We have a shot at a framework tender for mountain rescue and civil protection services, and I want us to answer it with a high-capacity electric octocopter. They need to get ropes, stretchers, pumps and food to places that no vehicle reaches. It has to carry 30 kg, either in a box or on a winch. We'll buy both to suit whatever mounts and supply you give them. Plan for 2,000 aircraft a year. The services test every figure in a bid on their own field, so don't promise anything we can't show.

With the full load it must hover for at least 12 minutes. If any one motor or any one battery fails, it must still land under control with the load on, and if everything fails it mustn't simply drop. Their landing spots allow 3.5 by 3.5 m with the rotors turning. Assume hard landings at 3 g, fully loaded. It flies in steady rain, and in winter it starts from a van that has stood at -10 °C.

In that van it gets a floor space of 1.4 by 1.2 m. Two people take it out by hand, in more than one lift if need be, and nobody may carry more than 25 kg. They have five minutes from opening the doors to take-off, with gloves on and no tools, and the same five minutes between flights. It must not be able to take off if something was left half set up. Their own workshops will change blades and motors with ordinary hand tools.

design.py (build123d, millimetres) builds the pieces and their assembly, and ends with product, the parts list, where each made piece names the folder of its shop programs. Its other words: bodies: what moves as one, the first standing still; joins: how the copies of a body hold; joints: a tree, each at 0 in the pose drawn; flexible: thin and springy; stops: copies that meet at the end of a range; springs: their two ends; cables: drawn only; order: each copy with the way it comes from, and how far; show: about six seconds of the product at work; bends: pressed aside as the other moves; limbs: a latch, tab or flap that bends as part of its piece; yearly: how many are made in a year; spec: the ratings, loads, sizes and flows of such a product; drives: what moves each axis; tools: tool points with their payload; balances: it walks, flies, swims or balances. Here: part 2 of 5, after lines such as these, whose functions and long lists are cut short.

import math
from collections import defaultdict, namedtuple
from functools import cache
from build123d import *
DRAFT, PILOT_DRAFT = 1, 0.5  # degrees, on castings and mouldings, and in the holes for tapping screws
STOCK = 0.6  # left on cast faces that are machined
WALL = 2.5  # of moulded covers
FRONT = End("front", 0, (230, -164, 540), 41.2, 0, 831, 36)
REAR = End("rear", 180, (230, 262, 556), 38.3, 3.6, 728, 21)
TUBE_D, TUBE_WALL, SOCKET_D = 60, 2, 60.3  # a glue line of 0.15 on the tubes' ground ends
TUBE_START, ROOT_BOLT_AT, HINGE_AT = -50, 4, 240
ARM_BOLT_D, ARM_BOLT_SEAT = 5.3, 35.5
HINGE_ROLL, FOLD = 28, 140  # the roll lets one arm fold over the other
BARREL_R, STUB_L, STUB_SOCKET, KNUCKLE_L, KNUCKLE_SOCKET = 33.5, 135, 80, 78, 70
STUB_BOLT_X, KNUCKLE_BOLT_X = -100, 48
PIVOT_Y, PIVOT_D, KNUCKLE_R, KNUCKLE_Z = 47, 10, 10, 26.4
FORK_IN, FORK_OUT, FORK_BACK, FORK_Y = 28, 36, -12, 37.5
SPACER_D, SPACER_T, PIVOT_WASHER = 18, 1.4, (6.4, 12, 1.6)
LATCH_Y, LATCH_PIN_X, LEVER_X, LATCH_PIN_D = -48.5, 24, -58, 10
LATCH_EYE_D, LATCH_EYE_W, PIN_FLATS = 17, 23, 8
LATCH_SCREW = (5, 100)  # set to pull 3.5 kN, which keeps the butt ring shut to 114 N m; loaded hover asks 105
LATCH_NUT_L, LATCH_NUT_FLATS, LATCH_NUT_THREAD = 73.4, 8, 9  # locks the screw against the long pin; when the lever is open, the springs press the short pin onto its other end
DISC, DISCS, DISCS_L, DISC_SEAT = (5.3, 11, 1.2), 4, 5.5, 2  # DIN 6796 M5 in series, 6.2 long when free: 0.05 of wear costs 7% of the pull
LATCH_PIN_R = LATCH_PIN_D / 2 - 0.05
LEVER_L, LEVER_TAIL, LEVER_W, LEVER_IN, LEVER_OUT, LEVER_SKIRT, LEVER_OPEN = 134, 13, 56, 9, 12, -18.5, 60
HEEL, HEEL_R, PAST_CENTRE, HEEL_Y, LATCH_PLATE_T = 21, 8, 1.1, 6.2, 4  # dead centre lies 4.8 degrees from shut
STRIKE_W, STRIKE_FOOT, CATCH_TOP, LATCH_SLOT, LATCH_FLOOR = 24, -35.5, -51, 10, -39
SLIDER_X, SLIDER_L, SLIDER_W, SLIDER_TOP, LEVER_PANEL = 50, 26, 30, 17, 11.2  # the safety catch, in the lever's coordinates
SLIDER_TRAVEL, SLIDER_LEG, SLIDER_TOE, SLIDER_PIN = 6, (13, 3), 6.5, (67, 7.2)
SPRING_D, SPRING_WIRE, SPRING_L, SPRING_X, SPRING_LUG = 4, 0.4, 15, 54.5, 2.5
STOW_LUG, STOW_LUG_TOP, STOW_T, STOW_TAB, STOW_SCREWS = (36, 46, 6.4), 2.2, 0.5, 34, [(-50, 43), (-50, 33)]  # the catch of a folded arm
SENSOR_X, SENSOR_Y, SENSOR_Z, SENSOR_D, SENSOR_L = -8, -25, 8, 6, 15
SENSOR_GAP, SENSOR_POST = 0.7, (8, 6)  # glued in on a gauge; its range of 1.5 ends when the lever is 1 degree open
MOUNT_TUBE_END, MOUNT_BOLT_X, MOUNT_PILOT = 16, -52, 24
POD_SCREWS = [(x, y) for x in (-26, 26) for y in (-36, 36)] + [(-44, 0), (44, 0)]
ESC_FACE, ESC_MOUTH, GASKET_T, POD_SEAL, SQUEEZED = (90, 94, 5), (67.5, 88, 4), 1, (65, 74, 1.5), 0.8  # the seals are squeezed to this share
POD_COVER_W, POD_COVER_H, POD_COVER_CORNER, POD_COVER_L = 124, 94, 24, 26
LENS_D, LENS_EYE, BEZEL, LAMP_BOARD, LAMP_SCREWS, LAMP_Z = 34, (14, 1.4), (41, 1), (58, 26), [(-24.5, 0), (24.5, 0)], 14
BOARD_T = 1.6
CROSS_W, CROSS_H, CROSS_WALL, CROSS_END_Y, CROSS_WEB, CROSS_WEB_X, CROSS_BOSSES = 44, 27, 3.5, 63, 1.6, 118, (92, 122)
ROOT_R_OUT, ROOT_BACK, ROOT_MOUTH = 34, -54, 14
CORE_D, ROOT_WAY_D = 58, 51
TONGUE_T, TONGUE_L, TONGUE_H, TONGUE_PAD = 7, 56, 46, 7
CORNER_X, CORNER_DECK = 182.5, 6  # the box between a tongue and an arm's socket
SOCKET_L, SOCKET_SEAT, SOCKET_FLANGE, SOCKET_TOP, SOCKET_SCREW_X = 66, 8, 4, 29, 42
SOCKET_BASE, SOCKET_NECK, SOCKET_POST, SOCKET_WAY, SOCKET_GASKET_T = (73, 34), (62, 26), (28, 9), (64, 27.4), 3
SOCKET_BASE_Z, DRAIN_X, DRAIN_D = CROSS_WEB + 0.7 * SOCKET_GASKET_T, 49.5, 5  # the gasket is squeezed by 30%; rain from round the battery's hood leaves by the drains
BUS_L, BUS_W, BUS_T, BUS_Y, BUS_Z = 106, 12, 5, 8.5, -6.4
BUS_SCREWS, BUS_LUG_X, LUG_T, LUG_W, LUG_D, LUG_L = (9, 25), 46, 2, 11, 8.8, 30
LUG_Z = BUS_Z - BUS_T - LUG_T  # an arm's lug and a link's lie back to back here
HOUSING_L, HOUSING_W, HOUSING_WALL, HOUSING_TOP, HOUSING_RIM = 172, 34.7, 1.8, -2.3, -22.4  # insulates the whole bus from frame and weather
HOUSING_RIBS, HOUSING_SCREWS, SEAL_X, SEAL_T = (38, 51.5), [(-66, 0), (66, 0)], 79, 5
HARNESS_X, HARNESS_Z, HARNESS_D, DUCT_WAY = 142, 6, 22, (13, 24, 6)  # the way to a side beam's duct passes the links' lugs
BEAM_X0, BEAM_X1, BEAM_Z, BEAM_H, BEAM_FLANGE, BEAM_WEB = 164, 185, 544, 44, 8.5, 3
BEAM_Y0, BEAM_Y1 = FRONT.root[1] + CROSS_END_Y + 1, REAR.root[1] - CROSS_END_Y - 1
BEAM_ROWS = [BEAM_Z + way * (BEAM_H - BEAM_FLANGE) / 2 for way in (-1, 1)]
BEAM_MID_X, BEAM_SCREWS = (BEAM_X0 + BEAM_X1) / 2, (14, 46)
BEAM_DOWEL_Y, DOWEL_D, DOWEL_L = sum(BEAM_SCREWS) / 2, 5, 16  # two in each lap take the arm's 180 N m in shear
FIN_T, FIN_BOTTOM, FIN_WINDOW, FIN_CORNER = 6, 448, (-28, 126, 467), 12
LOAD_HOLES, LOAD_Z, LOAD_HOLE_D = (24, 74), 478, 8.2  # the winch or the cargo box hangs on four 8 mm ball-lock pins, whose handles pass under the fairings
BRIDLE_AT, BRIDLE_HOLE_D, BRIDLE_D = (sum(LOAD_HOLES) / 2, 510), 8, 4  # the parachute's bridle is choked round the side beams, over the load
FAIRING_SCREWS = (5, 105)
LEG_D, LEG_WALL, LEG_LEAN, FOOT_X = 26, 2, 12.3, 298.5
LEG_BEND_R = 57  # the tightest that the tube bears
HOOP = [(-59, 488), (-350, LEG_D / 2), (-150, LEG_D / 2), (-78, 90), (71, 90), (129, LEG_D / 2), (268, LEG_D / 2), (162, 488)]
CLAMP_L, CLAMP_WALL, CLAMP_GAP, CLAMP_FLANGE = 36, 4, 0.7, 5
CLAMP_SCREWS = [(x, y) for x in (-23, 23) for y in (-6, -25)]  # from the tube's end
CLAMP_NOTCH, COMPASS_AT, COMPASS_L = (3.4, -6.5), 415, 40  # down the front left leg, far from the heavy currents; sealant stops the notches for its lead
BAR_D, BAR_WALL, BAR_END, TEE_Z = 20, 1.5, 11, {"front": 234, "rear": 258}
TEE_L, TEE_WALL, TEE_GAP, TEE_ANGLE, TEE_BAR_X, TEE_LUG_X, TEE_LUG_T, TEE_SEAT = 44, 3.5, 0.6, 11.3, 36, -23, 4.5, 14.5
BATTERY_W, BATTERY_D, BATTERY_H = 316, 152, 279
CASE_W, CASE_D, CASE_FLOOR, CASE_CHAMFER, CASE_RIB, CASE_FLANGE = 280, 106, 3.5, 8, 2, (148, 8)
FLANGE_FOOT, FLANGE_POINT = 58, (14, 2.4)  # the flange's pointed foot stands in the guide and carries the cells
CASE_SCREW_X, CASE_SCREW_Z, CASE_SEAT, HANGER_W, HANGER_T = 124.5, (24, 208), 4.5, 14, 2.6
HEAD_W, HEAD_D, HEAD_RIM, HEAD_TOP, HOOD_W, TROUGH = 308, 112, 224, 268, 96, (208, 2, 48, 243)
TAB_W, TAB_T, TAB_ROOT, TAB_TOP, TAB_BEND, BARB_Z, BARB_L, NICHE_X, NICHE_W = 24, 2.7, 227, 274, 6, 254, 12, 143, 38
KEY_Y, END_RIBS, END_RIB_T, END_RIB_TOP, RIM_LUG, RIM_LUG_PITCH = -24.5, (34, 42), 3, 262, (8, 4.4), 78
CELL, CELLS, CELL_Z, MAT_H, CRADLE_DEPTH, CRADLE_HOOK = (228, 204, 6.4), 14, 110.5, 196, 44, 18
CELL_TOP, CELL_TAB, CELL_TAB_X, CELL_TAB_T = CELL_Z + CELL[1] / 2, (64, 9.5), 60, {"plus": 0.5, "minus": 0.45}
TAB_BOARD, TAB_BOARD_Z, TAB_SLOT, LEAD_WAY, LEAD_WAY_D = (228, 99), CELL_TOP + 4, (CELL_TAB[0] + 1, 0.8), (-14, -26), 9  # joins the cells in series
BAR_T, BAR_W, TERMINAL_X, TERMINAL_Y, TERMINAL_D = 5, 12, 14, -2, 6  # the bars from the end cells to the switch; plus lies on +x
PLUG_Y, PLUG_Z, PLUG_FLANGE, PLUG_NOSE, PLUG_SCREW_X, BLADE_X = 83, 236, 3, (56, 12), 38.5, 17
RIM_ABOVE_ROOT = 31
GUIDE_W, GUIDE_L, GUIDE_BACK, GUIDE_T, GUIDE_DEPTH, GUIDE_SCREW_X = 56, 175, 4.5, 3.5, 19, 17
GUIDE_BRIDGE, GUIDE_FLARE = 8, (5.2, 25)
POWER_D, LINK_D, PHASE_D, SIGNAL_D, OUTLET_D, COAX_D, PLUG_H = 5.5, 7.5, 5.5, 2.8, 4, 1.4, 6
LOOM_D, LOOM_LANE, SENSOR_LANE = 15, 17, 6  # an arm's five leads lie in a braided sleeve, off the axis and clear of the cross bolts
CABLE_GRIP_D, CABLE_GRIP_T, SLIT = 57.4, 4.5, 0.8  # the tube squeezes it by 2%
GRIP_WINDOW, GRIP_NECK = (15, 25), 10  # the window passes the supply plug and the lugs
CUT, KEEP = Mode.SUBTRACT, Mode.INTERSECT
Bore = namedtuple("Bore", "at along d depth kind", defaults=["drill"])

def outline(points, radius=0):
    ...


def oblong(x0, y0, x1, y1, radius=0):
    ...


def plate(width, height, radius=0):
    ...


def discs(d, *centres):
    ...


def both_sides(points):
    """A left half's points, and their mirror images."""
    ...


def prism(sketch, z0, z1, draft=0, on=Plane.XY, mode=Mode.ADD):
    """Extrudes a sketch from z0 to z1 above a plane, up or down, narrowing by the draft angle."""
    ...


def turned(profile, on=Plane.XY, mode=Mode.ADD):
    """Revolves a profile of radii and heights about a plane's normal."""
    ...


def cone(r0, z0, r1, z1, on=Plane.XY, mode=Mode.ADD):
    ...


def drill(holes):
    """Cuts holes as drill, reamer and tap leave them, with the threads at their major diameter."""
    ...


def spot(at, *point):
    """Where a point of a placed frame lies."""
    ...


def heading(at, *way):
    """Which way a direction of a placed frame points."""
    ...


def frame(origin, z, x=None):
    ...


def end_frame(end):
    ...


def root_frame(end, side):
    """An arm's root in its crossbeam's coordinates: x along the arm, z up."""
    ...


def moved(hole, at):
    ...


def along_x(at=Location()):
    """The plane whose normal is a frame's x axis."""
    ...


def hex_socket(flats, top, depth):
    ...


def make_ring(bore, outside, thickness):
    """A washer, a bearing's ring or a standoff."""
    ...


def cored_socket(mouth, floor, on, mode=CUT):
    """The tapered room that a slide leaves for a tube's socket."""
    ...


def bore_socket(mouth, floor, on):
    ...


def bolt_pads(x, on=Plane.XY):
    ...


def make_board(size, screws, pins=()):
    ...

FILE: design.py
@cache
def make_lamp_board():
    return make_board(LAMP_BOARD, LAMP_SCREWS)


def pod_octagon(inset):
    w, h, corner = POD_COVER_W / 2 - inset, POD_COVER_H / 2 - inset, POD_COVER_CORNER - 0.6 * inset
    return outline(both_sides([(w - corner, -h), (w, corner - h), (w, h - corner), (w - corner, h)]), 10 - inset)


@cache
def pod_cover_skin():
    with BuildPart() as cover:
        prism(pod_octagon(0), 0, POD_COVER_L, 5)
        chamfer(cover.edges().group_by(Axis.Z)[-1], 1.5)
        prism(discs(6.6, *POD_SCREWS), POD_COVER_L, POD_COVER_L - 2, 3, mode=CUT)
        prism(discs(BEZEL[0]), POD_COVER_L, POD_COVER_L + BEZEL[1], 30)
    return cover.part


@cache
def make_pod_cover():
    ceiling = POD_COVER_L - WALL
    with BuildPart() as cover:
        add(pod_cover_skin())
        prism(pod_octagon(WALL), 0, ceiling, 5, mode=CUT)
        prism(discs(9.6, *POD_SCREWS), ceiling, ceiling - 2, 20)
        prism(discs(7.6, *POD_SCREWS), ceiling, 0, DRAFT)
        r, lip = sum(POD_SEAL[:2]) / 4, SQUEEZED * POD_SEAL[2]
        turned([(r - 1.3, ceiling), (r - 0.9, lip), (r + 0.9, lip), (r + 1.3, ceiling)])  # presses the seal round lamp and cable way
        prism(discs(3.9, *POD_SCREWS), 0, POD_COVER_L, 0.6, mode=CUT)
        prism(discs(6.4, *LAMP_SCREWS), ceiling, LAMP_Z + BOARD_T, DRAFT)
        prism(discs(2.5, *LAMP_SCREWS), LAMP_Z + BOARD_T, ceiling + 0.5, PILOT_DRAFT, mode=CUT)
        prism(discs(LENS_D + 0.2), ceiling, POD_COVER_L + BEZEL[1], -PILOT_DRAFT, mode=CUT)
    return cover.part


@cache
def make_lamp_lens():
    r = LENS_D / 2
    with BuildPart() as lens:
        turned([(r - 2, -1.5), (r + 2.5, -1.5), (r + 2.45, 0), (r, 0), (r - 0.1, 3.2), (r - 1, 4), (r - 3, 4), (r - 3.5, 3.4), (0, 3.4), (0, 1.4), (r - 2.3, 1.4)])
        with BuildSketch(Plane.XZ):  # the eye in its middle
            with BuildLine():
                (d, high), face = LENS_EYE, 3.4
                Polyline((0, face + high), (0, face), (d / 2, face))
                TangentArc((0, face + high), (d / 2, face), tangent=(1, 0))
            make_face()
        revolve(axis=Axis.Z)
    return lens.part


# ---------------------------------------------------------------- Arm tubes and hinge
def tube_holes(length, holes):
    """A bought carbon tube along z, drilled across at each height and angle."""
    with BuildPart() as tube:
        add(make_ring(TUBE_D - 2 * TUBE_WALL, TUBE_D, length))
        for z, angle in holes:
            with Locations(Pos(0, 0, z) * Rot(0, 0, angle) * Rot(90, 0, 0)):
                Cylinder(ARM_BOLT_D / 2, TUBE_D + 2, mode=CUT)
    return tube.part


OUTER_TUBE_START = HINGE_AT + KNUCKLE_L - KNUCKLE_SOCKET


@cache
def make_root_tube():
    """Drilled for a hinge of either hand."""
    bolt = HINGE_AT + STUB_BOLT_X - TUBE_START
    return tube_holes(HINGE_AT - STUB_L + STUB_SOCKET - TUBE_START, [(ROOT_BOLT_AT - TUBE_START, 0), (bolt, HINGE_ROLL), (bolt, -HINGE_ROLL)])


@cache
def make_outer_tube(end):
    bolt, pod = HINGE_AT + KNUCKLE_BOLT_X - OUTER_TUBE_START, end.length - OUTER_TUBE_START
    return tube_holes(pod + MOUNT_TUBE_END, [(bolt, HINGE_ROLL), (bolt, -HINGE_ROLL), (pod + MOUNT_BOLT_X, 90)])


@cache
def make_cable_grip():
    """A soft plug in an arm tube, which takes the leads' pull. The loom's ends go through the window, and the loom is pressed through the neck into its seat."""
    with BuildPart() as grip:
        prism(discs(CABLE_GRIP_D), 0, CABLE_GRIP_T, PILOT_DRAFT)
        for way in (discs(LOOM_D, (LOOM_LANE, 0)), plate(*GRIP_WINDOW, 3), oblong(0, -GRIP_NECK / 2, LOOM_LANE, GRIP_NECK / 2), oblong(0, -SLIT / 2, CABLE_GRIP_D, SLIT / 2)):
            prism(way, CABLE_GRIP_T, 0, DRAFT, mode=CUT)
    return grip.part


def cross_bolt_holes(x):
    return [Bore((x, 0, way * ARM_BOLT_SEAT), (0, 0, -way), ARM_BOLT_D, 8) for way in (1, -1)]


FORK_HOLES = [Bore((0, PIVOT_Y, FORK_OUT), (0, 0, -1), PIVOT_D, 2 * FORK_OUT + 1, "ream"), *cross_bolt_holes(STUB_BOLT_X),
              Bore((SENSOR_X, -BARREL_R - 0.5, SENSOR_Z), (0, 1, 0), SENSOR_D + 0.1, 8),
              *(Bore((x, y, way * FORK_OUT), (0, 0, -way), 3, 7, "tap") for x, y in STOW_SCREWS for way in (1, -1))]
KNUCKLE_HOLES = [Bore((0, PIVOT_Y, KNUCKLE_Z), (0, 0, -1), PIVOT_D, 2 * KNUCKLE_Z + 1, "ream"), *cross_bolt_holes(KNUCKLE_BOLT_X),
                 Bore((LATCH_PIN_X, LATCH_Y, LATCH_EYE_W / 2), (0, 0, -1), LATCH_PIN_D, LATCH_EYE_W + 1, "ream")]
STRIKE_X = LEVER_X + HEEL
CATCH_X, GROOVE_X = STRIKE_X + LATCH_PLATE_T, STRIKE_X - 0.1  # the walls of the strike plate's groove
GUARD_Y = LATCH_Y + Vector(-LEVER_TAIL, -LEVER_IN).rotate(Axis.Z, -LEVER_OPEN).Y - 0.1  # the open lever's tail lands here


def stop_point(along, behind=0):
    """A point of the face that the folded knuckle meets."""
    return tuple(Vector(0, PIVOT_Y) + Vector(along, KNUCKLE_R + behind).rotate(Axis.Z, FOLD))[:2]


@cache
def fork_notch():
    """The room between the fork's lugs, which the slide at the butt face forms."""
    slope = math.tan(math.radians(FOLD))
    corner = stop_point(0)[1] + slope * (FORK_BACK - stop_point(0)[0])
    with BuildPart() as notch:
        prism(oblong(-5, 0.25 - FORK_IN, 90, FORK_IN - 0.25), 20, -45, DRAFT, Plane.YZ)
        prism(outline([(FORK_BACK, 22.4), (20, 22.4), (20, 80), (stop_point(45)[0], 80), stop_point(45), (FORK_BACK, corner)]), -40, 40, mode=KEEP)
    return notch.part


@cache
def hinge_fork_blank():
    back = 3 - STUB_L
    with BuildPart() as fork:
        prism(outline([(back, 14), (-1, 14), (-1, PIVOT_Y + 12), (-112, 41), (back, 29)]), 0, FORK_OUT, DRAFT)  # truss to the pivot
        prism(discs(27.5, (0, PIVOT_Y)), 0, FORK_OUT, DRAFT)
        prism(outline([(back, -14), (back, -29), (-112, GUARD_Y), (-68, GUARD_Y), (-68, -14)]), 0, 24, DRAFT)  # guard ahead of the lever
        split(bisect_by=Plane((back, 0, 15), z_dir=(-0.27, 0, 1)), keep=Keep.BOTTOM)
        for pocket in ([(-117, 18), (-92, 18), (-78, 43), (-117, 35.5)], [(-87, 18), (-52, 18), (-52, 47.3), (-73, 43.8)],
                       [(-48, 18), (-16, 18), (-16, 42), stop_point(21, 4), (-48, 48)], [(-117, -18), (-117, -35), (-110, GUARD_Y + 3.3), (-71.5, GUARD_Y + 3.3), (-71.5, -18)]):
            prism(outline(pocket, 2), FORK_OUT, 2, 1.5, mode=CUT)
        prism(discs(7.2, *STOW_SCREWS), 0, FORK_OUT, DRAFT)
        lip, face, foot = GROOVE_X - 2.5, CATCH_X - STOCK, SENSOR_X - SENSOR_D / 2 - 1
        groove = [(GROOVE_X + STOCK, LATCH_FLOOR), (GROOVE_X + STOCK, STRIKE_FOOT - STOCK), (face, STRIKE_FOOT - STOCK)]
        prism(outline([(lip, -28), (lip, LATCH_FLOOR), *groove, (face, CATCH_TOP), (CATCH_X + 7, CATCH_TOP), (foot, -34), (foot, -28)]), 0, 13, DRAFT)  # catch
        prism(outline([(CATCH_X + 5, -31), (CATCH_X + 5, -43), (CATCH_X + 7, -43), (CATCH_X + 14, -34), (CATCH_X + 14, -31)], 1.2), 13, 0, 2, mode=CUT)
        mirror(about=Plane.XY)
        add(fork_notch(), mode=CUT)
        turned([(0, -STUB_L), (BARREL_R, -STUB_L), (BARREL_R + 0.8, FORK_BACK - 2), (BARREL_R + 0.5, STOCK), (0, STOCK)], Plane.YZ)
        bolt_pads(STUB_BOLT_X)
        cored_socket(-STUB_L, STUB_SOCKET - STUB_L, Plane.YZ)
        floor = STUB_SOCKET - STUB_L - STOCK
        turned([(0, floor), (26, floor), (26.2, floor + 4), (28.6, floor + 6), (29.4, -4), (29.9, -1.2), (31.2, STOCK), (0, STOCK)], Plane.YZ, CUT)  # flares for the loom
        for way in (1, -1):
            prism(discs(PIVOT_D - 1, (0, PIVOT_Y)), way * FORK_OUT, way * 26, 3, mode=CUT)
    return fork.part


@cache
def make_hinge_fork():
    with BuildPart() as fork:
        add(hinge_fork_blank())
        bore_socket(-STUB_L, STUB_SOCKET - STUB_L, Plane.YZ)
        cone(36, 0, 36, 2, Plane.YZ, CUT)  # butt face
        for way in (1, -1):
            prism(oblong(FORK_Y - 6, way * (FORK_IN - 12), 80, way * FORK_IN, 5.99), FORK_BACK + 1, 20, on=Plane.YZ, mode=CUT)
        prism(oblong(GROOVE_X, -25, CATCH_X, 25), -STRIKE_FOOT, 60, on=Plane.XZ, mode=CUT)
        prism(oblong(CATCH_X - 8, -LATCH_SLOT / 2, -5, LATCH_SLOT / 2), -LATCH_FLOOR, 60, on=Plane.XZ, mode=CUT)
        drill(FORK_HOLES)
    return fork.part


@cache
def hinge_knuckle_blank():
    wall = PIVOT_Y + KNUCKLE_R
    with BuildPart() as knuckle:
        with BuildSketch(mode=Mode.PRIVATE) as plan:
            Polygon((1, 14), (68, 14), (68, 30), (54, wall), (0, wall), (0, PIVOT_Y), (1, PIVOT_Y), align=None)
            with Locations((0, PIVOT_Y)):
                Circle(KNUCKLE_R)
        prism(plan.sketch, 0, KNUCKLE_Z, DRAFT)
        for pocket in ([(5, 18), (46, 18), (10, 42.5), (5, 37)], [(8, wall - 3.6), (9.5, 47.5), (53, 18), (64, 18), (64, 29), (51.5, wall - 3.6)]):
            prism(outline(pocket, 1.8), KNUCKLE_Z, 2, 1.5, mode=CUT)
        prism(discs(PIVOT_D - 0.6, (0, PIVOT_Y)), KNUCKLE_Z, 0, DRAFT, mode=CUT)
        with BuildPart():  # the stow catch rides up this lug's ramp and drops over it
            prism(oblong(STOW_LUG[0], wall - STOW_LUG[2], STOW_LUG[1], wall, 1), 0, FORK_OUT + STOW_LUG_TOP, DRAFT / 2)
            split(bisect_by=Plane((0, wall, FORK_OUT - 0.8), z_dir=(0, 0.6, 1)), keep=Keep.BOTTOM)
        prism(discs(LATCH_EYE_D, (LATCH_PIN_X, LATCH_Y)), 0, LATCH_EYE_W / 2, DRAFT)  # the latch's eye
        prism(Pos(LATCH_PIN_X, 0) * outline(both_sides([(7.5, LATCH_Y), (20, -28)])), 0, LATCH_EYE_W / 2, DRAFT)
        prism(discs(LATCH_PIN_D - 0.8, (LATCH_PIN_X, LATCH_Y)), LATCH_EYE_W / 2, 0, 2, mode=CUT)
        prism(Pos(LATCH_PIN_X, 0) * outline(both_sides([(5.5, LATCH_Y + 10.5), (10, -31)]), 1.6), LATCH_EYE_W / 2, 0, 2, mode=CUT)
        mirror(about=Plane.XY)
        turned([(0, -STOCK), (BARREL_R + 0.5, -STOCK), (BARREL_R + 0.5, 8), (BARREL_R, 10), (BARREL_R, KNUCKLE_L), (0, KNUCKLE_L)], Plane.YZ)
        bolt_pads(KNUCKLE_BOLT_X)
        cored_socket(KNUCKLE_L, KNUCKLE_L - KNUCKLE_SOCKET, Plane.YZ)
        floor = KNUCKLE_L - KNUCKLE_SOCKET + STOCK
        turned([(0, -STOCK), (31, -STOCK), (28.6, 1), (27.4, 4), (27, floor), (0, floor)], Plane.YZ, CUT)  # flares for the loom
    return knuckle.part


@cache
def make_hinge_knuckle():
    with BuildPart() as knuckle:
        add(hinge_knuckle_blank())
        bore_socket(KNUCKLE_L, KNUCKLE_L - KNUCKLE_SOCKET, Plane.YZ)
        cone(35.5, -2, 35.5, 0, Plane.YZ, CUT)  # butt face
        prism(oblong(LATCH_PIN_X - 20, -LATCH_SLOT / 2, LATCH_PIN_X + 20, LATCH_SLOT / 2), -LATCH_FLOOR - 1, 60, on=Plane.XZ, mode=CUT)
        drill(KNUCKLE_HOLES)
    return knuckle.part


def stow_catch_edges():
    """The leaf's outline and its window, as it lies on the fork."""
    (x0, x1, deep), (x, y1), (_, y0) = STOW_LUG, *STOW_SCREWS
    head = [stop_point(*point) for point in ((x0 - 6, 5), (x0 - 6, -13), (x0 + 1, -STOW_TAB), (x1 + 6, -STOW_TAB), (x1 + 6, 5))]
    window = [stop_point(*point) for point in ((x0 - 1.5, 1), (x0 - 1.5, -deep - 0.2), (x1 + 1.5, -deep - 0.2), (x1 + 1.5, 1))]
    return outline([(x - 6, y0 - 5), (x + 6, y0 - 5), *head, (x - 6, y1 + 3)], 4), outline(window, 1)


@cache
def make_stow_catch():
    """Takes 210 N in its plane; a finger lifts its long tab to let the arm go."""
    rim, window = stow_catch_edges()
    with BuildPart() as catch:
        prism(rim, 0, STOW_T)
        prism(window, 0, STOW_T, mode=CUT)
        prism(discs(3.1, *STOW_SCREWS), 0, STOW_T, mode=CUT)
    return catch.part


SLEEVE_L, SLEEVE_HEAD, SLEEVE_KEY = 2 * FORK_OUT + 0.3, (16, 4), 6
SLEEVE_HOLES = [Bore((0, 0, -SLEEVE_L), (0, 0, 1), 6, 14, "tap")]


@cache
def make_pivot_sleeve():
    r, (head, high) = PIVOT_D / 2 - 0.025, SLEEVE_HEAD
    with BuildPart() as sleeve:
        turned([(0, -SLEEVE_L), (r - 0.3, -SLEEVE_L), (r, 0.5 - SLEEVE_L), (r, 0), (head / 2, 0), (head / 2, high - 0.6), (head / 2 - 0.6, high), (0, high)])
        hex_socket(SLEEVE_KEY, high, 3)
        drill(SLEEVE_HOLES)
    return sleeve.part


@cache
def make_hinge_spacer():
    return make_ring(PIVOT_D + 0.2, SPACER_D, SPACER_T)


def latch_pin_hole(tapped):
    return Bore((PIN_FLATS / 2, 0, 0), (-1, 0, 0), LATCH_SCREW[0] + 0.2 * (not tapped), PIN_FLATS, "tap through" if tapped else "drill")


def latch_pin_profile(length):
    r = LATCH_PIN_R
    return [(r - 0.5, length / 2), (r, length / 2 - 0.5), (r, 0.5 - length / 2), (r - 0.5, -length / 2)]


@cache
def make_latch_pin(length, flat, tapped):
    with BuildPart() as pin:
        turned([(0, length / 2), *latch_pin_profile(length), (0, -length / 2)])
        for way in (1, -1):  # flats for the nut and for the springs' seat
            prism(plate(LATCH_PIN_D, flat), way * PIN_FLATS / 2, way * LATCH_PIN_D, on=Plane.YZ, mode=CUT)
        drill([latch_pin_hole(tapped)])
    return pin.part


LATCH_NUT_HOLES = [Bore((0, 0, LATCH_NUT_L), (0, 0, -1), 5.5, LATCH_NUT_L - LATCH_NUT_THREAD - 0.5), Bore((0, 0, 0), (0, 0, 1), LATCH_SCREW[0], LATCH_NUT_THREAD, "tap through")]


@cache
def make_latch_nut():
    with BuildPart() as nut:
        with BuildSketch():
            RegularPolygon(LATCH_NUT_FLATS / 2, 6, major_radius=False)
        extrude(amount=LATCH_NUT_L)
        drill(LATCH_NUT_HOLES)
    return nut.part


@cache
def make_disc_springs():
    """Pressed to their working length, on their seat."""
    bore, rim, pitch = DISC[0] / 2, DISC[1] / 2, DISCS_L / DISCS
    with BuildPart() as stack:
        add(make_ring(*DISC[:2], DISC_SEAT + DISCS_L))
        for k in range(DISCS + 1):
            z, rise, (mouth, root) = DISC_SEAT + k * pitch, pitch - DISC[2], (bore, rim - 0.6) if k % 2 else (rim, bore + 0.6)
            turned([(mouth, z - rise), (mouth, z + rise), (root, z)], mode=CUT)
    return stack.part


HEEL_HOLES = [Bore((0, 0, LATCH_PLATE_T), (0, 0, -1), LATCH_PIN_D, LATCH_PLATE_T + 1)]


def heel_outline():
    """In the lever's x and z. The straight back lies under the lever's roof, which turns it both ways."""
    nose, eye = Vector(HEEL - HEEL_R, -PAST_CENTRE), LATCH_EYE_D / 2
    with BuildSketch() as shape:
        with BuildLine():
            Polyline((-eye, 0), (-eye - 2, LEVER_IN), (HEEL - 1, LEVER_IN), nose + (HEEL_R, 0))
            RadiusArc(nose + (HEEL_R, 0), nose - (0, HEEL_R), HEEL_R)
            Line(nose - (0, HEEL_R), (0, -eye))
            RadiusArc((0, -eye), (-eye, 0), eye)
        make_face()
    return shape.sketch


@cache
def make_heel_plate():
    """Each of the two bears on the strike plate with 1,450 MPa, at 50 HRC."""
    with BuildPart() as heel:
        prism(heel_outline(), 0, LATCH_PLATE_T)
        drill(HEEL_HOLES)
    return heel.part


def strike_outline():
    high = STRIKE_FOOT - CATCH_TOP
    return outline(both_sides([(STRIKE_W / 2, 0), (STRIKE_W / 2, high), (LATCH_SLOT / 2, high), (LATCH_SLOT / 2, 6)]), 1)


@cache
def make_strike_plate():
    with BuildPart() as strike:
        prism(strike_outline(), 0, LATCH_PLATE_T)
    return strike.part


LEVER_HOLES = [Bore((0, LEVER_W / 2, 0), (0, -1, 0), LATCH_PIN_D, LEVER_W + 1, "ream"),
               *(Bore((SLIDER_PIN[0], way * LEVER_W / 2, SLIDER_PIN[1]), (0, -way, 0), 3.2, 4) for way in (1, -1))]
SLIDER_HOLES = [Bore((SLIDER_PIN[0], SLIDER_W / 2, SLIDER_PIN[1]), (0, -1, 0), 2.9, SLIDER_W)]
SLIDER_END = SLIDER_X + SLIDER_L


@cache
def latch_lever_skin():
    """x from its pin toward the free end, z away from the tube."""
    with BuildPart() as lever:
        prism(oblong(-LEVER_TAIL - 8, -LEVER_W / 2, LEVER_L, LEVER_W / 2, 5), LEVER_SKIRT, LEVER_OUT, 1.5)
        chamfer(lever.edges().group_by(Axis.Z)[-1], 2)
        prism(oblong(-30, -40, -LEVER_TAIL, 40), LEVER_IN, LEVER_OUT + 1, mode=CUT)
        prism(outline([(-LEVER_TAIL, LEVER_IN), (-30, LEVER_IN), (-30, LEVER_SKIRT), (-LEVER_TAIL - 1, LEVER_SKIRT)]), -40, 40, on=Plane.XZ, mode=CUT)
        prism(oblong(36, -17, 112, 17, 4), LEVER_OUT, LEVER_PANEL, 20, mode=CUT)
        prism(oblong(SPRING_X - SPRING_LUG, -SPRING_D / 2, SPRING_X, SPRING_D / 2), LEVER_PANEL, LEVER_PANEL + SPRING_D - 0.2, DRAFT)  # seats the spring and stops the catch
        prism(oblong(LEVER_L - 12, -20, LEVER_L - 5, 20, 3), LEVER_OUT, LEVER_OUT + 2.5, 20)  # thumb ridge
    return lever.part

@cache
def latch_lever_blank():
    eye, lug = LATCH_EYE_D / 2, HEEL_Y + LATCH_PLATE_T + 0.03
    with BuildPart() as lever:
        add(latch_lever_skin())
        prism(oblong(-30, 3 - LEVER_W / 2, LEVER_L - 3, LEVER_W / 2 - 3, 2.5), LEVER_SKIRT, LEVER_IN, 1.5, mode=CUT)
        cone(BARREL_R, 60, BARREL_R, LEVER_L + 1, along_x(Pos(0, 0, LATCH_Y)), CUT)  # shut, its end lies on the barrel
        prism(oblong(-30, -DISC[1] / 2 - 0.5, 2, DISC[1] / 2 + 0.5, 2), LEVER_IN, LEVER_OUT, DRAFT, mode=CUT)  # passes the springs as it opens
        prism(Pos(SENSOR_X - LEVER_X, SENSOR_Z) * plate(*SENSOR_POST, 1), LEVER_IN, LATCH_Y - SENSOR_Y + SENSOR_L + SENSOR_GAP, DRAFT)  # the sensor's target
        with BuildSketch(mode=Mode.PRIVATE) as cheek:  # carries the pin and a heel plate
            Circle(eye)
            add(outline([(-eye, 0), (1, 0.2 - eye), (HEEL - 3, -4), (HEEL - 3, LEVER_IN), (-eye, LEVER_IN)]))
        for way in (1, -1):
            with BuildPart():
                prism(cheek.sketch, -15, 15, on=Plane.XZ)
                prism(oblong(-20, way * lug, 40, way * (lug + 3.8)), LEVER_IN, -eye - 1, DRAFT / 2, mode=KEEP)
            slot = oblong(SLIDER_END - SLIDER_LEG[0] - SLIDER_TRAVEL, way * (SLIDER_W / 2 - SLIDER_LEG[1] - 0.3), SLIDER_END + SLIDER_TOE + 0.5, way * (SLIDER_W / 2 + 0.3))
            prism(slot, LEVER_IN, LEVER_PANEL, DRAFT, mode=CUT)
    return lever.part


@cache
def make_latch_lever():
    with BuildPart() as lever:
        add(latch_lever_blank())
        drill(LEVER_HOLES)
    return lever.part


def slider_leg(way, reach):
    """The drafted bar that a leg and its toe are cut from."""
    with BuildPart() as bar:
        prism(oblong(SLIDER_END - SLIDER_LEG[0], way * (SLIDER_W / 2 - SLIDER_LEG[1]), reach, way * SLIDER_W / 2), LEVER_PANEL, -12, PILOT_DRAFT)
    return bar.part


@cache
def safety_catch_blank():
    """Its toes spring under the ends of the long latch pin when the lever is right home; a thumb slides it back."""
    x, hook, half = SLIDER_END, -LATCH_PIN_R - 0.3, SPRING_D / 2 + 0.3
    with BuildPart() as catch:
        prism(oblong(SLIDER_X, -SLIDER_W / 2, x, SLIDER_W / 2, 1), LEVER_PANEL, SLIDER_TOP, 2)
        with Locations((SLIDER_X + SLIDER_L / 2, 0)), GridLocations(5, 0, 4, 1):
            prism(plate(1.8, SLIDER_W - 8), SLIDER_TOP, SLIDER_TOP + 0.8, 20)
        ceiling = LEVER_PANEL + SPRING_D + 0.2
        prism(oblong(SPRING_X - SPRING_LUG, -half, SPRING_X + SPRING_L, half), LEVER_PANEL, ceiling, DRAFT, mode=CUT)
        for way in (1, -1):
            prism(oblong(SLIDER_X + 2, way * (half + 2), x - 2, way * (SLIDER_W / 2 - SLIDER_LEG[1] - 0.2), 1), LEVER_PANEL, ceiling - 0.4, DRAFT, mode=CUT)
            with BuildPart():
                add(slider_leg(way, x + SLIDER_TOE + 1))
                prism(outline([(SLIDER_X, LEVER_PANEL), (x, LEVER_PANEL), (x + 0.15, hook + 0.8), (x + 0.9, hook), (x + SLIDER_TOE, hook), (x + SLIDER_TOE, hook - 1),
                               (x, hook - 6.3), (SLIDER_X, hook - 6.3)]), -SLIDER_W, SLIDER_W, on=Plane.XZ, mode=KEEP)
    return catch.part


@cache
def make_safety_catch():
    with BuildPart() as catch:
        add(safety_catch_blank())
        drill(SLIDER_HOLES)
    return catch.part


@cache
def make_catch_spring():
    return make_ring(SPRING_D - 2 * SPRING_WIRE, SPRING_D, SPRING_L)


@cache
def make_latch_sensor():
    with BuildPart() as sensor:
        turned([(0, 0), (SENSOR_D / 2, 0), (SENSOR_D / 2, SENSOR_L - 0.5), (SENSOR_D / 2 - 0.5, SENSOR_L), (0, SENSOR_L)])
    return sensor.part


# ---------------------------------------------------------------- Frame
def wall_y(end, way):
    """The crossbeam's face toward the batteries (1) or away from them (-1)."""
    return end.beam_y + way * CROSS_W / 2


def cross_bosses(end, xs=CROSS_BOSSES):
    return both_sides([(x, wall_y(end, -1) + 2) for x in xs])


def socket_screws(end):
    return both_sides([(SOCKET_SCREW_X, end.beam_y)])


def tongue_holes(end):
    sizes = [*((y, 5.2, TONGUE_T, "drill") for y in BEAM_SCREWS), (BEAM_DOWEL_Y, DOWEL_D, TONGUE_T + 1, "ream")]
    return [Bore((side * (BEAM_X1 + TONGUE_T), CROSS_END_Y + 1 + y, z - end.root[2]), (-side, 0, 0), *size) for side in (1, -1) for y, *size in sizes for z in BEAM_ROWS]


def crossbeam_holes(end):
    holes = [Bore((x, y, -CROSS_H), (0, 0, 1), 4, 10, "tap") for x, y in cross_bosses(end)]
    holes += [Bore((x, y, CROSS_H), (0, 0, -1), 4, 10, "tap") for x, y in cross_bosses(end, CROSS_BOSSES[1:])]
    holes += [Bore((x, y, SOCKET_SEAT), (0, 0, -1), 4, SOCKET_SEAT + CROSS_WEB, "tap through") for x, y in socket_screws(end)]
    for side in (1, -1):
        root = root_frame(end, side)
        holes += [moved(hole, root) for hole in cross_bolt_holes(ROOT_BOLT_AT)]
        holes += [Bore((side * HARNESS_X, wall_y(end, -1), HARNESS_Z), (0, 1, 0), HARNESS_D, 5)]
        holes += [Bore((side * DRAIN_X, wall_y(end, 1), CROSS_WEB + DRAIN_D / 2 + 0.1), (0, -1, 0), DRAIN_D, 5)]
    return holes + tongue_holes(end)


def tongue_span(end):
    """As high as the crossbeam and the side beam together."""
    middle = BEAM_Z - end.root[2]
    return min(middle - TONGUE_H / 2, -CROSS_H), max(middle + TONGUE_H / 2, CROSS_H)


def corner_plan(end, wall=0):
    """The box that carries an arm's moment from its socket into the tongue; with a wall, the room in it."""
    level, x = root_frame(end._replace(rise=0), 1), CORNER_X - wall
    rim = [(ROOT_BACK + 3, 31 - wall), (ROOT_BACK + 3, -14)] if wall else [(ROOT_BACK - 2, 31), (ROOT_BACK + 8, 31), (ROOT_BACK + 8, -10)]
    rim = [spot(level, t, across, 0)[:2] for t, across in rim]
    return outline([(x, CROSS_END_Y - wall), (BEAM_X1 + TONGUE_T - wall / 4, CROSS_END_Y - wall), *rim, (x, rim[-1][1])])


@cache
def crossbeam_blank(end):
    level, root = root_frame(end._replace(rise=0), 1), root_frame(end, 1)
    y0, y1, wall = wall_y(end, -1), wall_y(end, 1), CROSS_WALL
    corners = [(160, y0), *(spot(level, t, across, 0)[:2] for t, across in ((ROOT_BACK + 10, -30), (ROOT_BACK + 10, 29), (ROOT_BACK - 2, 31))), (BEAM_X1 + TONGUE_T, CROSS_END_Y),
               (BEAM_X0 + 1, CROSS_END_Y), (146, y1)]
    plan = outline(both_sides(corners))
    room = Face(plan.face().outer_wire().offset_2d(-wall - 0.5, kind=Kind.INTERSECTION))
    with BuildPart() as beam:
        prism(plan, 0, CROSS_H, DRAFT)
        prism(room, CROSS_H, 0, DRAFT, mode=CUT)
        prism(oblong(-CROSS_WEB_X, y0 + 2, CROSS_WEB_X, y1 - 2), 0, CROSS_WEB, 3)
        prism(discs(9.4, *cross_bosses(end)), 0, CROSS_H, DRAFT)
        mirror(about=Plane.XY)
        for (xa, ya), (xb, yb) in (((56, y0), (56, y1)), ((62, y1), (88, y0)), ((96, y0), (CROSS_WEB_X - 3, y1))):  # ribs
            prism(Pos((xa + xb) / 2, end.beam_y) * Rot(0, 0, math.degrees(math.atan2(yb - ya, xb - xa))) * plate(math.hypot(xb - xa, yb - ya) - 5, 3.2), 0, CROSS_H - 5, DRAFT)
        prism(discs(9, (SOCKET_SCREW_X, end.beam_y)), 0, SOCKET_SEAT, 2)
        for z in tongue_span(end):  # takes the side beam; both faces are milled
            prism(corner_plan(end), 0, z, DRAFT)
            with BuildPart(mode=CUT):
                prism(corner_plan(end, wall + 0.5), 0, z - math.copysign(CORNER_DECK, z), DRAFT)
                split(bisect_by=along_x(root).offset(ROOT_BACK), keep=Keep.BOTTOM)
            prism(oblong(BEAM_X1 + 1, CROSS_END_Y - 3, BEAM_X1 + TONGUE_T + 3, CROSS_END_Y + TONGUE_PAD + 2), 0, z, 0.8)
            prism(oblong(BEAM_X1 - 1.5, CROSS_END_Y + TONGUE_PAD, BEAM_X1 + TONGUE_T + 1.5, CROSS_END_Y + TONGUE_L), 0, z, 0.8)
        turned([(0, ROOT_BACK), (27, ROOT_BACK), (ROOT_R_OUT, ROOT_BACK + 2.5), (ROOT_R_OUT, ROOT_MOUTH), (0, ROOT_MOUTH)], along_x(root))
        for way in (1, -1):  # the parting runs along these bands
            prism(oblong(ROOT_BACK + 4, -ROOT_R_OUT - 0.5, ROOT_MOUTH - 1, ROOT_R_OUT + 0.5), 0, way * 9, 3, Plane(level))
        bolt_pads(ROOT_BOLT_AT, Plane(root))
        floor = TUBE_START + 1
        turned([(0, ROOT_BACK), (ROOT_WAY_D / 2, ROOT_BACK), (ROOT_WAY_D / 2, floor), (CORE_D / 2, floor), (CORE_D / 2, ROOT_MOUTH), (0, ROOT_MOUTH)], along_x(root), CUT)
        split(bisect_by=Plane.YZ)
        mirror(about=Plane.YZ)
        prism(Pos(0, end.beam_y) * plate(*SOCKET_WAY, 3), CROSS_WEB, -CROSS_WEB, 3, mode=CUT)  # the socket's terminals pass here
    return beam.part


DUCT_WAY_DEPTH = CROSS_WALL + 1.7


def duct_frame(end, side):
    """Where a side beam's duct meets the crossbeam; z points into the crossbeam."""
    return frame((side * BEAM_MID_X, CROSS_END_Y, BEAM_Z - end.root[2]), (0, -1, 0), (1, 0, 0))


@cache
def make_crossbeam(end):
    with BuildPart() as beam:
        add(crossbeam_blank(end))
        for side in (1, -1):
            bore_socket(ROOT_MOUTH, TUBE_START, along_x(root_frame(end, side)))
            for x in (BEAM_X1 - 4, BEAM_X1 + TONGUE_T):
                prism(oblong(side * x, CROSS_END_Y + TONGUE_PAD - 0.5, side * (x + 4), CROSS_END_Y + TONGUE_L + 1), -40, 40, mode=CUT)
            prism(plate(*DUCT_WAY), -1, DUCT_WAY_DEPTH, on=Plane(duct_frame(end, side)), mode=CUT)
        drill(crossbeam_holes(end))
    return beam.part


@cache
def make_front_crossbeam():
    return make_crossbeam(FRONT)


@cache
def make_rear_crossbeam():
    return make_crossbeam(REAR)


def battery_frame(end):
    return end_frame(end) * Pos(0, end.beam_y + PLUG_Y, RIM_ABOVE_ROOT - HEAD_RIM)


def hoop_frame(side):
    """The hoop's plane: x runs aft, y up the legs."""
    lean = math.radians(LEG_LEAN)
    return frame((side * FOOT_X, 0, LEG_D / 2), (math.cos(lean), 0, side * math.sin(lean)), (0, 1, 0))


HOOP_CORNERS = [(y, (z - LEG_D / 2) / math.cos(math.radians(LEG_LEAN))) for y, z in HOOP]
LEGS = {"front": HOOP_CORNERS[:2], "rear": HOOP_CORNERS[:-3:-1]}  # top and foot


def clamp_frame(end, side):
    """At a leg's upper end: y up the leg, z outboard."""
    top, foot = LEGS[end.name]
    rake = math.degrees(math.atan2(foot[0] - top[0], top[1] - foot[1]))
    return hoop_frame(side) * Pos(*top) * Rot(0, 0, rake) * Rot(0, 90 - 90 * side, 0)


def tee_frame(end, side):
    """On a leg: y up the leg, x toward the other hoop."""
    clamp = clamp_frame(end, side)
    up = Vector(heading(clamp, 0, 1, 0))
    normal = Vector(-side, 0, 0).cross(up)
    return frame(clamp.position - up * (clamp.position.Z - TEE_Z[end.name]) / up.Z, normal, up.cross(normal))


def fin_x(z, inboard=0):
    """The fin's outer face at a height, or a face so far behind it."""
    lean = math.radians(LEG_LEAN)
    return FOOT_X - (z - LEG_D / 2) * math.tan(lean) - (LEG_D / 2 + inboard) / math.cos(lean)


def side_beam_holes(side):
    holes = [Bore((BEAM_X1, y, z), (-1, 0, 0), 5, 14.5, "tap") for a in BEAM_SCREWS for y in (BEAM_Y0 + a, BEAM_Y1 - a) for z in BEAM_ROWS]
    holes += [Bore((BEAM_X1, y, z), (-1, 0, 0), DOWEL_D, DOWEL_L - TONGUE_T + 1.5, "ream") for y in (BEAM_Y0 + BEAM_DOWEL_Y, BEAM_Y1 - BEAM_DOWEL_Y) for z in BEAM_ROWS]
    holes += [Bore((BEAM_MID_X, y, BEAM_Z + BEAM_H / 2), (0, 0, -1), 4, BEAM_FLANGE, "tap through") for y in FAIRING_SCREWS]
    eyes = [(BRIDLE_HOLE_D, *BRIDLE_AT), *((LOAD_HOLE_D, y, LOAD_Z) for y in LOAD_HOLES)]
    holes += [Bore((fin_x(z), y, z), heading(hoop_frame(1), 0, 0, -1), d, FIN_T) for d, y, z in eyes]
    for end in (FRONT, REAR):
        clamp = clamp_frame(end, 1)
        holes += [Bore((BEAM_X0, battery_frame(end).position.Y + way * GUIDE_SCREW_X, z), (1, 0, 0), 4, 10, "tap") for way in (1, -1) for z in BEAM_ROWS]
        holes += [Bore(spot(clamp, x, y, -LEG_D / 2), heading(clamp, 0, 0, -1), 4, FIN_T, "tap through") for x, y in CLAMP_SCREWS]
    return [hole._replace(at=(side * (hole.at[0] - BEAM_MID_X), hole.at[1], hole.at[2] - BEAM_Z), along=(side * hole.along[0], *hole.along[1:])) for hole in holes]


def side_beam_section(side):
    """Outline and cable duct of the extrusion, in x and z."""
    half, high = (BEAM_X1 - BEAM_X0) / 2, BEAM_H / 2
    fin = [(fin_x(z, inboard) - BEAM_MID_X, z - BEAM_Z) for inboard, z in ((FIN_T, BEAM_Z - high), (FIN_T, FIN_BOTTOM), (0, FIN_BOTTOM), (0, BEAM_Z - high))]
    rim = [(half, -high), (half, high), (-half, high), (-half, -high), *fin]
    duct = both_sides([(half - BEAM_WEB, BEAM_FLANGE - high), (half - BEAM_WEB, high - BEAM_FLANGE)])
    return [[(side * x, z) for x, z in points] for points in (rim, duct)]


@cache
def make_side_beam(side):
    rim, duct = side_beam_section(side)
    with BuildPart() as beam:
        prism(outline(rim), -BEAM_Y1, -BEAM_Y0, on=Plane.XZ)
        prism(outline(duct), -BEAM_Y1, -BEAM_Y0, on=Plane.XZ, mode=CUT)
        prism(oblong(FIN_WINDOW[0], FIN_BOTTOM - BEAM_Z - 20, FIN_WINDOW[1], FIN_WINDOW[2] - BEAM_Z, FIN_CORNER), -20, 20, on=Plane.YZ, mode=CUT)
        drill(side_beam_holes(side))
    return beam.part


def guide_screws(end):
    return [(way * GUIDE_SCREW_X, z - end.root[2] - RIM_ABOVE_ROOT) for way in (1, -1) for z in BEAM_ROWS]


GUIDE_X = BEAM_X0 - GUIDE_BACK


@cache
def make_battery_guide(keyed):
    """y up from the battery's rim, z toward the battery. Two sets of holes serve both bays.
    Only the keyed guide has a lane for the battery's key: turned round, the battery stands on the other one, clear of the socket."""
    half, slot, holes = GUIDE_W / 2, CASE_FLANGE[1] / 2 + 0.3, guide_screws(FRONT) + guide_screws(REAR)
    catch, floor, (flare, lead) = BARB_Z - HEAD_RIM + 0.3, FLANGE_FOOT - HEAD_RIM + 0.07, GUIDE_FLARE
    with BuildPart() as guide:
        prism(outline(both_sides([(half - 10, -GUIDE_L), (half, 14 - GUIDE_L), (half, catch + GUIDE_BRIDGE)])), 0, GUIDE_T, DRAFT)
        prism(oblong(-TAB_W / 2 - 0.7, catch - BARB_L, TAB_W / 2 + 0.7, catch), GUIDE_T, 0, DRAFT, mode=CUT)  # the battery's barb locks under this bridge
        if keyed:
            prism(oblong(-KEY_Y - END_RIB_T, -0.6, half + 1, catch + GUIDE_BRIDGE + 1), GUIDE_T, 0, DRAFT, mode=CUT)
        prism(oblong(-slot - 1, 3 - GUIDE_L, slot + 1, floor), GUIDE_T, GUIDE_DEPTH, 0.5)  # the battery stands on this
        for way in (1, -1):
            channel = [(slot, 3 - GUIDE_L), (slot + 2.6, 3 - GUIDE_L), (slot + 2.6, -3 - lead), (slot + flare + 2.6, -3), (slot + flare + 1, -3), (slot + flare - 0.6, -6), (slot, -3 - lead)]
            prism(outline([(way * x, y) for x, y in channel]), GUIDE_T, GUIDE_DEPTH, 0.5)
            prism(oblong(way * (half - 3.4), 16 - GUIDE_L, way * (half - 0.4), -1), GUIDE_T, GUIDE_DEPTH - 4, 0.5)
            for x in (4, 14, half - 2):
                prism(oblong(way * x - 1.1, 16 - GUIDE_L, way * x + 1.1, -70), 0, -GUIDE_BACK - 3, DRAFT)
        prism(oblong(12 - half, 2 - GUIDE_L, half - 12, 18 - GUIDE_L, 3), 0, -GUIDE_BACK - 7, 3)  # bumper
        prism(oblong(14.8 - half, 4.8 - GUIDE_L, half - 14.8, 15.2 - GUIDE_L, 1.5), -GUIDE_BACK - 7, 0, DRAFT, mode=CUT)
        prism(discs(10, *holes), 0, -GUIDE_BACK, 2)
        prism(discs(4.5, *holes), GUIDE_T, -GUIDE_BACK, DRAFT, mode=CUT)
    return guide.part


SOCKET_TERMINALS = [Bore((way * x, way * BUS_Y, BUS_Z), (0, 0, 1), 5, 9, "tap") for way in (1, -1) for x in BUS_SCREWS]
BLADE_W, BLADE_T, BLADE_L = 20, 3, 18  # of the battery's plug


def socket_posts(play=0):
    with BuildSketch() as posts:
        with Locations(*((way * BLADE_X, way * BUS_Y) for way in (1, -1))):
            RectangleRounded(SOCKET_POST[0] + 2 * play, SOCKET_POST[1] + 2 * play, 2 + play)
    return posts.sketch


@cache
def make_battery_socket():
    with BuildPart() as socket:
        prism(plate(96, 22, 4), SOCKET_SEAT, SOCKET_SEAT + SOCKET_FLANGE)
        prism(plate(SOCKET_L, 24, 4), SOCKET_SEAT, SOCKET_TOP)
        prism(plate(*SOCKET_BASE, 4), SOCKET_BASE_Z, SOCKET_SEAT)
        prism(plate(*SOCKET_NECK, 2.5), HOUSING_TOP, SOCKET_BASE_Z)
        prism(socket_posts(), BUS_Z, HOUSING_TOP)
        for way in (1, -1):
            prism(Pos(way * BLADE_X, 0) * plate(BLADE_W + 0.6, BLADE_T + 0.1), SOCKET_TOP, SOCKET_TOP - BLADE_L, mode=CUT)
        prism(discs(4.4, *both_sides([(SOCKET_SCREW_X, 0)])), 0, SOCKET_TOP, mode=CUT)
        drill(SOCKET_TERMINALS)
    return socket.part


@cache
def make_socket_gasket():
    with BuildPart() as gasket:
        prism(plate(*SOCKET_BASE, 4), 0, SOCKET_GASKET_T)
        prism(plate(*SOCKET_WAY, 3), 0, SOCKET_GASKET_T, mode=CUT)
    return gasket.part


BUS_HOLES = [*(Bore((x, 0, 0), (0, 0, 1), 5.3, BUS_T) for x in BUS_SCREWS), *(Bore((x, 0, 0), (0, 0, 1), 5, BUS_T, "tap through") for x in (-BUS_LUG_X, BUS_LUG_X))]


@cache
def make_bus_plate():
    with BuildPart() as bus:
        prism(plate(BUS_L, BUS_W), 0, BUS_T)
        drill(BUS_HOLES)
    return bus.part


HOUSING_CEILING, HOUSING_ROOM = HOUSING_TOP - HOUSING_WALL, HOUSING_W - 2 * HOUSING_WALL
SEAL_END = SEAL_X + SEAL_T + 0.1


@cache
def bus_housing_skin():
    with BuildPart() as housing:
        prism(plate(HOUSING_L, HOUSING_W, 1), HOUSING_RIM, HOUSING_TOP, PILOT_DRAFT)
    return housing.part


@cache
def make_bus_housing():
    """Open below. A wall parts the poles, and ribs seat both plates next to their lugs."""
    with BuildPart() as housing:
        add(bus_housing_skin())
        prism(plate(2 * SEAL_END, HOUSING_ROOM), HOUSING_RIM, HOUSING_CEILING, PILOT_DRAFT, mode=CUT)
        prism(plate(HOUSING_L + 2, HOUSING_ROOM - 2), HOUSING_RIM, HOUSING_CEILING - 1, PILOT_DRAFT, mode=CUT)  # leaves a rim outside each seal
        prism(plate(2 * SEAL_X - 0.2, HOUSING_WALL), HOUSING_CEILING, HOUSING_RIM, PILOT_DRAFT)
        for x, _ in both_sides([(x, 0) for x in HOUSING_RIBS]):
            prism(Pos(x, 0) * plate(1.4, HOUSING_ROOM + 1), HOUSING_CEILING, BUS_Z, DRAFT)
        prism(discs(6.6, *HOUSING_SCREWS), HOUSING_CEILING, HOUSING_RIM, PILOT_DRAFT)
        prism(discs(2.5, *HOUSING_SCREWS), HOUSING_RIM, HOUSING_CEILING - 2, PILOT_DRAFT, mode=CUT)
        prism(socket_posts(0.1), HOUSING_TOP, HOUSING_CEILING, DRAFT, mode=CUT)
    return housing.part


@cache
def make_bus_lid():
    """Its top lies on z = 0, and its lip stands inside the housing's walls."""
    with BuildPart() as lid:
        prism(plate(HOUSING_L, HOUSING_W, 1), 0, -HOUSING_WALL, DRAFT)
        for way in (1, -1):
            prism(oblong(1 - SEAL_X, way * (HOUSING_ROOM / 2 - 1.3), SEAL_X - 1, way * (HOUSING_ROOM / 2 - 0.1)), 0, 1.5, DRAFT)
            prism(oblong(way * SEAL_END, 1.2 - HOUSING_ROOM / 2, way * (HOUSING_L / 2 - 0.2), HOUSING_ROOM / 2 - 1.2), 0, 0.8, DRAFT)
        prism(discs(3.2, *HOUSING_SCREWS), 0, -HOUSING_WALL, DRAFT, mode=CUT)
    return lid.part


def bus_seal_ways():
    """For an arm's two leads and for a link, on each pole; x across the beam, y up."""
    with BuildSketch() as ways:
        for pole in (1, -1):
            with Locations((pole * BUS_Y, LUG_Z + LUG_D / 2)):
                SlotCenterToCenter(POWER_D, POWER_D)
            with Locations((pole * BUS_Y, LUG_Z - LUG_D / 2)):
                Circle(LINK_D / 2)
            for up in (1, -1):
                with Locations((pole * (BUS_Y + HOUSING_W / 4), LUG_Z + up * LUG_D / 2)):
                    Rectangle(HOUSING_W / 2, SLIT)
    return ways.sketch


@cache
def make_bus_seal():
    """Grips the leads and shuts the housing's end. They are laid in through its slits, which close as the lid squeezes it."""
    with BuildPart() as seal:
        prism(oblong(-HOUSING_ROOM / 2 - 0.3, HOUSING_RIM - SLIT, HOUSING_ROOM / 2 + 0.3, HOUSING_CEILING + SLIT, 0.5), 0, SEAL_T, PILOT_DRAFT)
        prism(bus_seal_ways(), SEAL_T, 0, PILOT_DRAFT, mode=CUT)
    return seal.part


# ---------------------------------------------------------------- Landing gear
@cache
def make_landing_hoop():
    """Bent annealed; then solution-treated, quenched, trued and aged to T6 before it is coated"""
    with BuildPart() as hoop:
        with BuildLine() as path:
            FilletPolyline(*HOOP_CORNERS, radius=LEG_BEND_R)
        with BuildSketch(Plane(path.wire() @ 0, z_dir=path.wire() % 0)):
            Circle(LEG_D / 2)
            Circle(LEG_D / 2 - LEG_WALL, mode=CUT)
        sweep(path=path.wire())
    return hoop.part


def saddle(r, foot):
    """The section of a rib with a round back and drafted flanks."""
    lean = math.radians(2)
    x, y = r * math.cos(lean), r * math.sin(lean)
    base = x + (y - foot) * math.tan(lean)
    with BuildSketch() as shape:
        with BuildLine():
            ThreePointArc((x, y), (0, r), (-x, y))
            Polyline((-x, y), (-base, foot), (base, foot), (x, y))
        make_face()
    return shape.sketch


CLAMP_FOOT = CLAMP_GAP - LEG_D / 2


@cache
def leg_clamp_skin():
    r = LEG_D / 2 + CLAMP_WALL
    with BuildPart() as clamp:
        prism(saddle(r, CLAMP_FOOT), -CLAMP_WALL - 2, CLAMP_L + 2, on=Plane.XZ)
        prism(plate(80, 80), CLAMP_FOOT, CLAMP_FOOT + CLAMP_FLANGE)
        prism(oblong(-28.5, -CLAMP_L + 3, 28.5, CLAMP_WALL + 1, 4), CLAMP_FOOT, r + 1, 1.5, mode=KEEP)
    return clamp.part


@cache
def make_leg_clamp():
    """Draws the leg onto the side beam's fin; the tube's end butts against its cap."""
    with BuildPart() as clamp:
        add(leg_clamp_skin())
        with BuildPart(mode=CUT):
            prism(saddle(LEG_D / 2, CLAMP_FOOT), -1, CLAMP_L, on=Plane.XZ)
            split(bisect_by=Plane((0, 0, LEG_D / 2), z_dir=(0, -1, -0.03)))
        prism(oblong(-CLAMP_NOTCH[0] / 2, -2, CLAMP_NOTCH[0] / 2, CLAMP_WALL + 4), CLAMP_FOOT, CLAMP_NOTCH[1], 2, mode=CUT)
        prism(discs(4.8, *CLAMP_SCREWS), CLAMP_FOOT, CLAMP_FOOT + CLAMP_FLANGE, 3, mode=CUT)
    return clamp.part


TEE_BOLTS = [spot(Rot(0, 0, TEE_ANGLE), TEE_BAR_X, 0, 0)[:2], (TEE_LUG_X, 0)]


def bar_bolt(end, side):
    return Vector(spot(tee_frame(end, side), *TEE_BOLTS[0], 0))


@cache
def make_crossbar(end):
    reach = bar_bolt(end, 1).X
    with BuildPart() as bar:
        add(Pos(0, 0, -reach - BAR_END) * make_ring(BAR_D - 2 * BAR_WALL, BAR_D, 2 * (reach + BAR_END)))
        drill(crossbar_holes(end))
    return bar.part


def crossbar_holes(end):
    return [Bore((BAR_D / 2, 0, way * bar_bolt(end, 1).X), (-1, 0, 0), 4.2, BAR_D) for way in (1, -1)]


@cache
def tee_skin():
    foot, bar = TEE_GAP / 2, Rot(0, 0, TEE_ANGLE)
    with BuildPart() as tee:
        with BuildPart():
            prism(saddle(LEG_D / 2 + TEE_WALL, foot), -TEE_L, TEE_L, on=Plane.XZ)
            prism(plate(60, TEE_L), foot, 20, 1.5, mode=KEEP)
        with BuildPart():
            prism(saddle(BAR_D / 2 + TEE_WALL, foot), 0, 60, on=along_x(bar))
            prism(bar * oblong(0, -30, TEE_BAR_X + BAR_END + 1, 30), foot, 20, 1.5, mode=KEEP)
        prism(oblong(TEE_LUG_X - 6, -6, -10, 6, 4), foot, foot + TEE_LUG_T, 2)
        prism(discs(11, TEE_BOLTS[0]), 8, TEE_SEAT, 5)
    return tee.part


@cache
def make_tee_half(hand):
    """y along the leg. The two halves squeeze the leg; a bolt holds the crossbar between them."""
    with BuildPart() as tee:
        add(tee_skin())
        cone(LEG_D / 2, -TEE_L, LEG_D / 2, TEE_L, Plane.XZ, CUT)
        cone(BAR_D / 2 + 0.2, 0, BAR_D / 2 + 0.2, 60, along_x(Rot(0, 0, TEE_ANGLE)), CUT)
        prism(discs(4.7, *TEE_BOLTS), 0, TEE_SEAT, DRAFT, mode=CUT)
        if hand < 0:
            mirror(about=Plane.XZ, mode=Mode.REPLACE)
    return tee.part


# ---------------------------------------------------------------- Battery
CASE_SCREWS = [(way * CASE_SCREW_X, z) for way in (1, -1) for z in CASE_SCREW_Z]
CASE_BOSS_D = 13.4


def case_body(inset, floor):
    """Half of the case, open at the top: y up the battery, z out from the seam."""
    with BuildPart() as body:
        prism(oblong(inset - CASE_W / 2, floor, CASE_W / 2 - inset, BATTERY_H, 14 - inset), 0, CASE_D / 2 - inset, DRAFT)
        chamfer(body.edges().group_by(Axis.Z)[-1], CASE_CHAMFER - 0.6 * inset)
        split(bisect_by=Plane((0, HEAD_RIM, 0), z_dir=(0, 1, math.tan(math.radians(PILOT_DRAFT)))), keep=Keep.BOTTOM)
    return body.part


@cache
def battery_shell_skin():
    face = CASE_D / 2
    with BuildPart() as shell:
        add(case_body(0, 0))
        with BuildPart():  # runs in the guides
            prism(oblong(-CASE_FLANGE[0], FLANGE_FOOT, CASE_FLANGE[0], HEAD_RIM - 4, 1.5), 0, CASE_FLANGE[1] / 2, 2)
            split(bisect_by=Plane((0, FLANGE_FOOT + FLANGE_POINT[0], CASE_FLANGE[1] / 2), z_dir=(0, FLANGE_POINT[1], -FLANGE_POINT[0])))
        for z in range(20, 170, 21):
            prism(oblong(-112, z - 1.5, 112, z + 1.5), face, face + CASE_RIB, 10)
        for x, z in CASE_SCREWS:  # wells for the screws
            prism(discs(9, (x, z)), face, CASE_SEAT if x > 0 else 16, 0.8, mode=CUT)
    return shell.part


@cache
def make_battery_shell():
    """Two of these face each other, with sealant in the seam: the screws' heads lie on one side, their threads on the other."""
    with BuildPart() as shell:
        add(battery_shell_skin())
        with BuildPart(mode=CUT):
            add(case_body(WALL, CASE_FLOOR))
            for x, z in CASE_SCREWS:
                prism(discs(CASE_BOSS_D, (x, z)), CASE_D / 2 - WALL, HANGER_T / 2 + 0.1 if z > CELL_Z else 0, 0.8, mode=CUT)
        for x, z in CASE_SCREWS:
            prism(discs(3.9 if x > 0 else 2.9, (x, z)), 0, 16, 0.3, mode=CUT)
    return shell.part


@cache
def cell_cradle_skin():
    side = CASE_W / 2 - WALL
    with BuildPart() as cradle:
        with BuildSketch(mode=Mode.PRIVATE) as plan:
            add(oblong(-side, CASE_FLOOR, side, BATTERY_H, 14 - WALL))
            add(oblong(-side, HEAD_RIM - 0.1, side, BATTERY_H), mode=CUT)
        prism(plan.sketch, 0, CRADLE_DEPTH, DRAFT)
        prism(discs(CASE_BOSS_D - 0.6, *CASE_SCREWS), CRADLE_DEPTH, 0, 0.8, mode=CUT)  # grips the bosses, 3% under their size
    return cradle.part


@cache
def make_cell_cradle():
    """Foam under and beside the cells of half a case: at 20 g their edges press it with 0.1 MPa. Its hooks hold them down, and carry the tab board."""
    half = CELL[0] / 2
    with BuildPart() as cradle:
        add(cell_cradle_skin())
        steps = [(half, CELL_Z - CELL[1] / 2), (half, CELL_TOP), (half - CRADLE_HOOK, CELL_TOP), (half - CRADLE_HOOK, TAB_BOARD_Z), (half + 0.8, TAB_BOARD_Z), (half + 0.8, BATTERY_H)]
        prism(outline(both_sides(steps)), 0, CRADLE_DEPTH, PILOT_DRAFT, mode=CUT)
        for way in (1, -1):  # room for the head's hangers
            prism(oblong(way * half, CASE_SCREW_Z[1] - 10, way * CASE_W, BATTERY_H), 0, HANGER_T, DRAFT, mode=CUT)
    return cradle.part


@cache
def make_cell():
    """The plus tab stands on -x."""
    with BuildPart() as cell:
        prism(plate(*CELL[:2], 2), -CELL[2] / 2, CELL[2] / 2)
        for way, thickness in zip((-1, 1), CELL_TAB_T.values()):
            prism(Pos(way * CELL_TAB_X, (CELL[1] + CELL_TAB[1]) / 2) * plate(*CELL_TAB), -thickness / 2, thickness / 2)
    return cell.part


TERMINALS = {way: (way * TERMINAL_X, TERMINAL_Y) for way in (1, -1)}
TAB_BOARD_HOLES = [(LEAD_WAY_D, LEAD_WAY), *((TERMINAL_D + 1, place) for place in TERMINALS.values())]
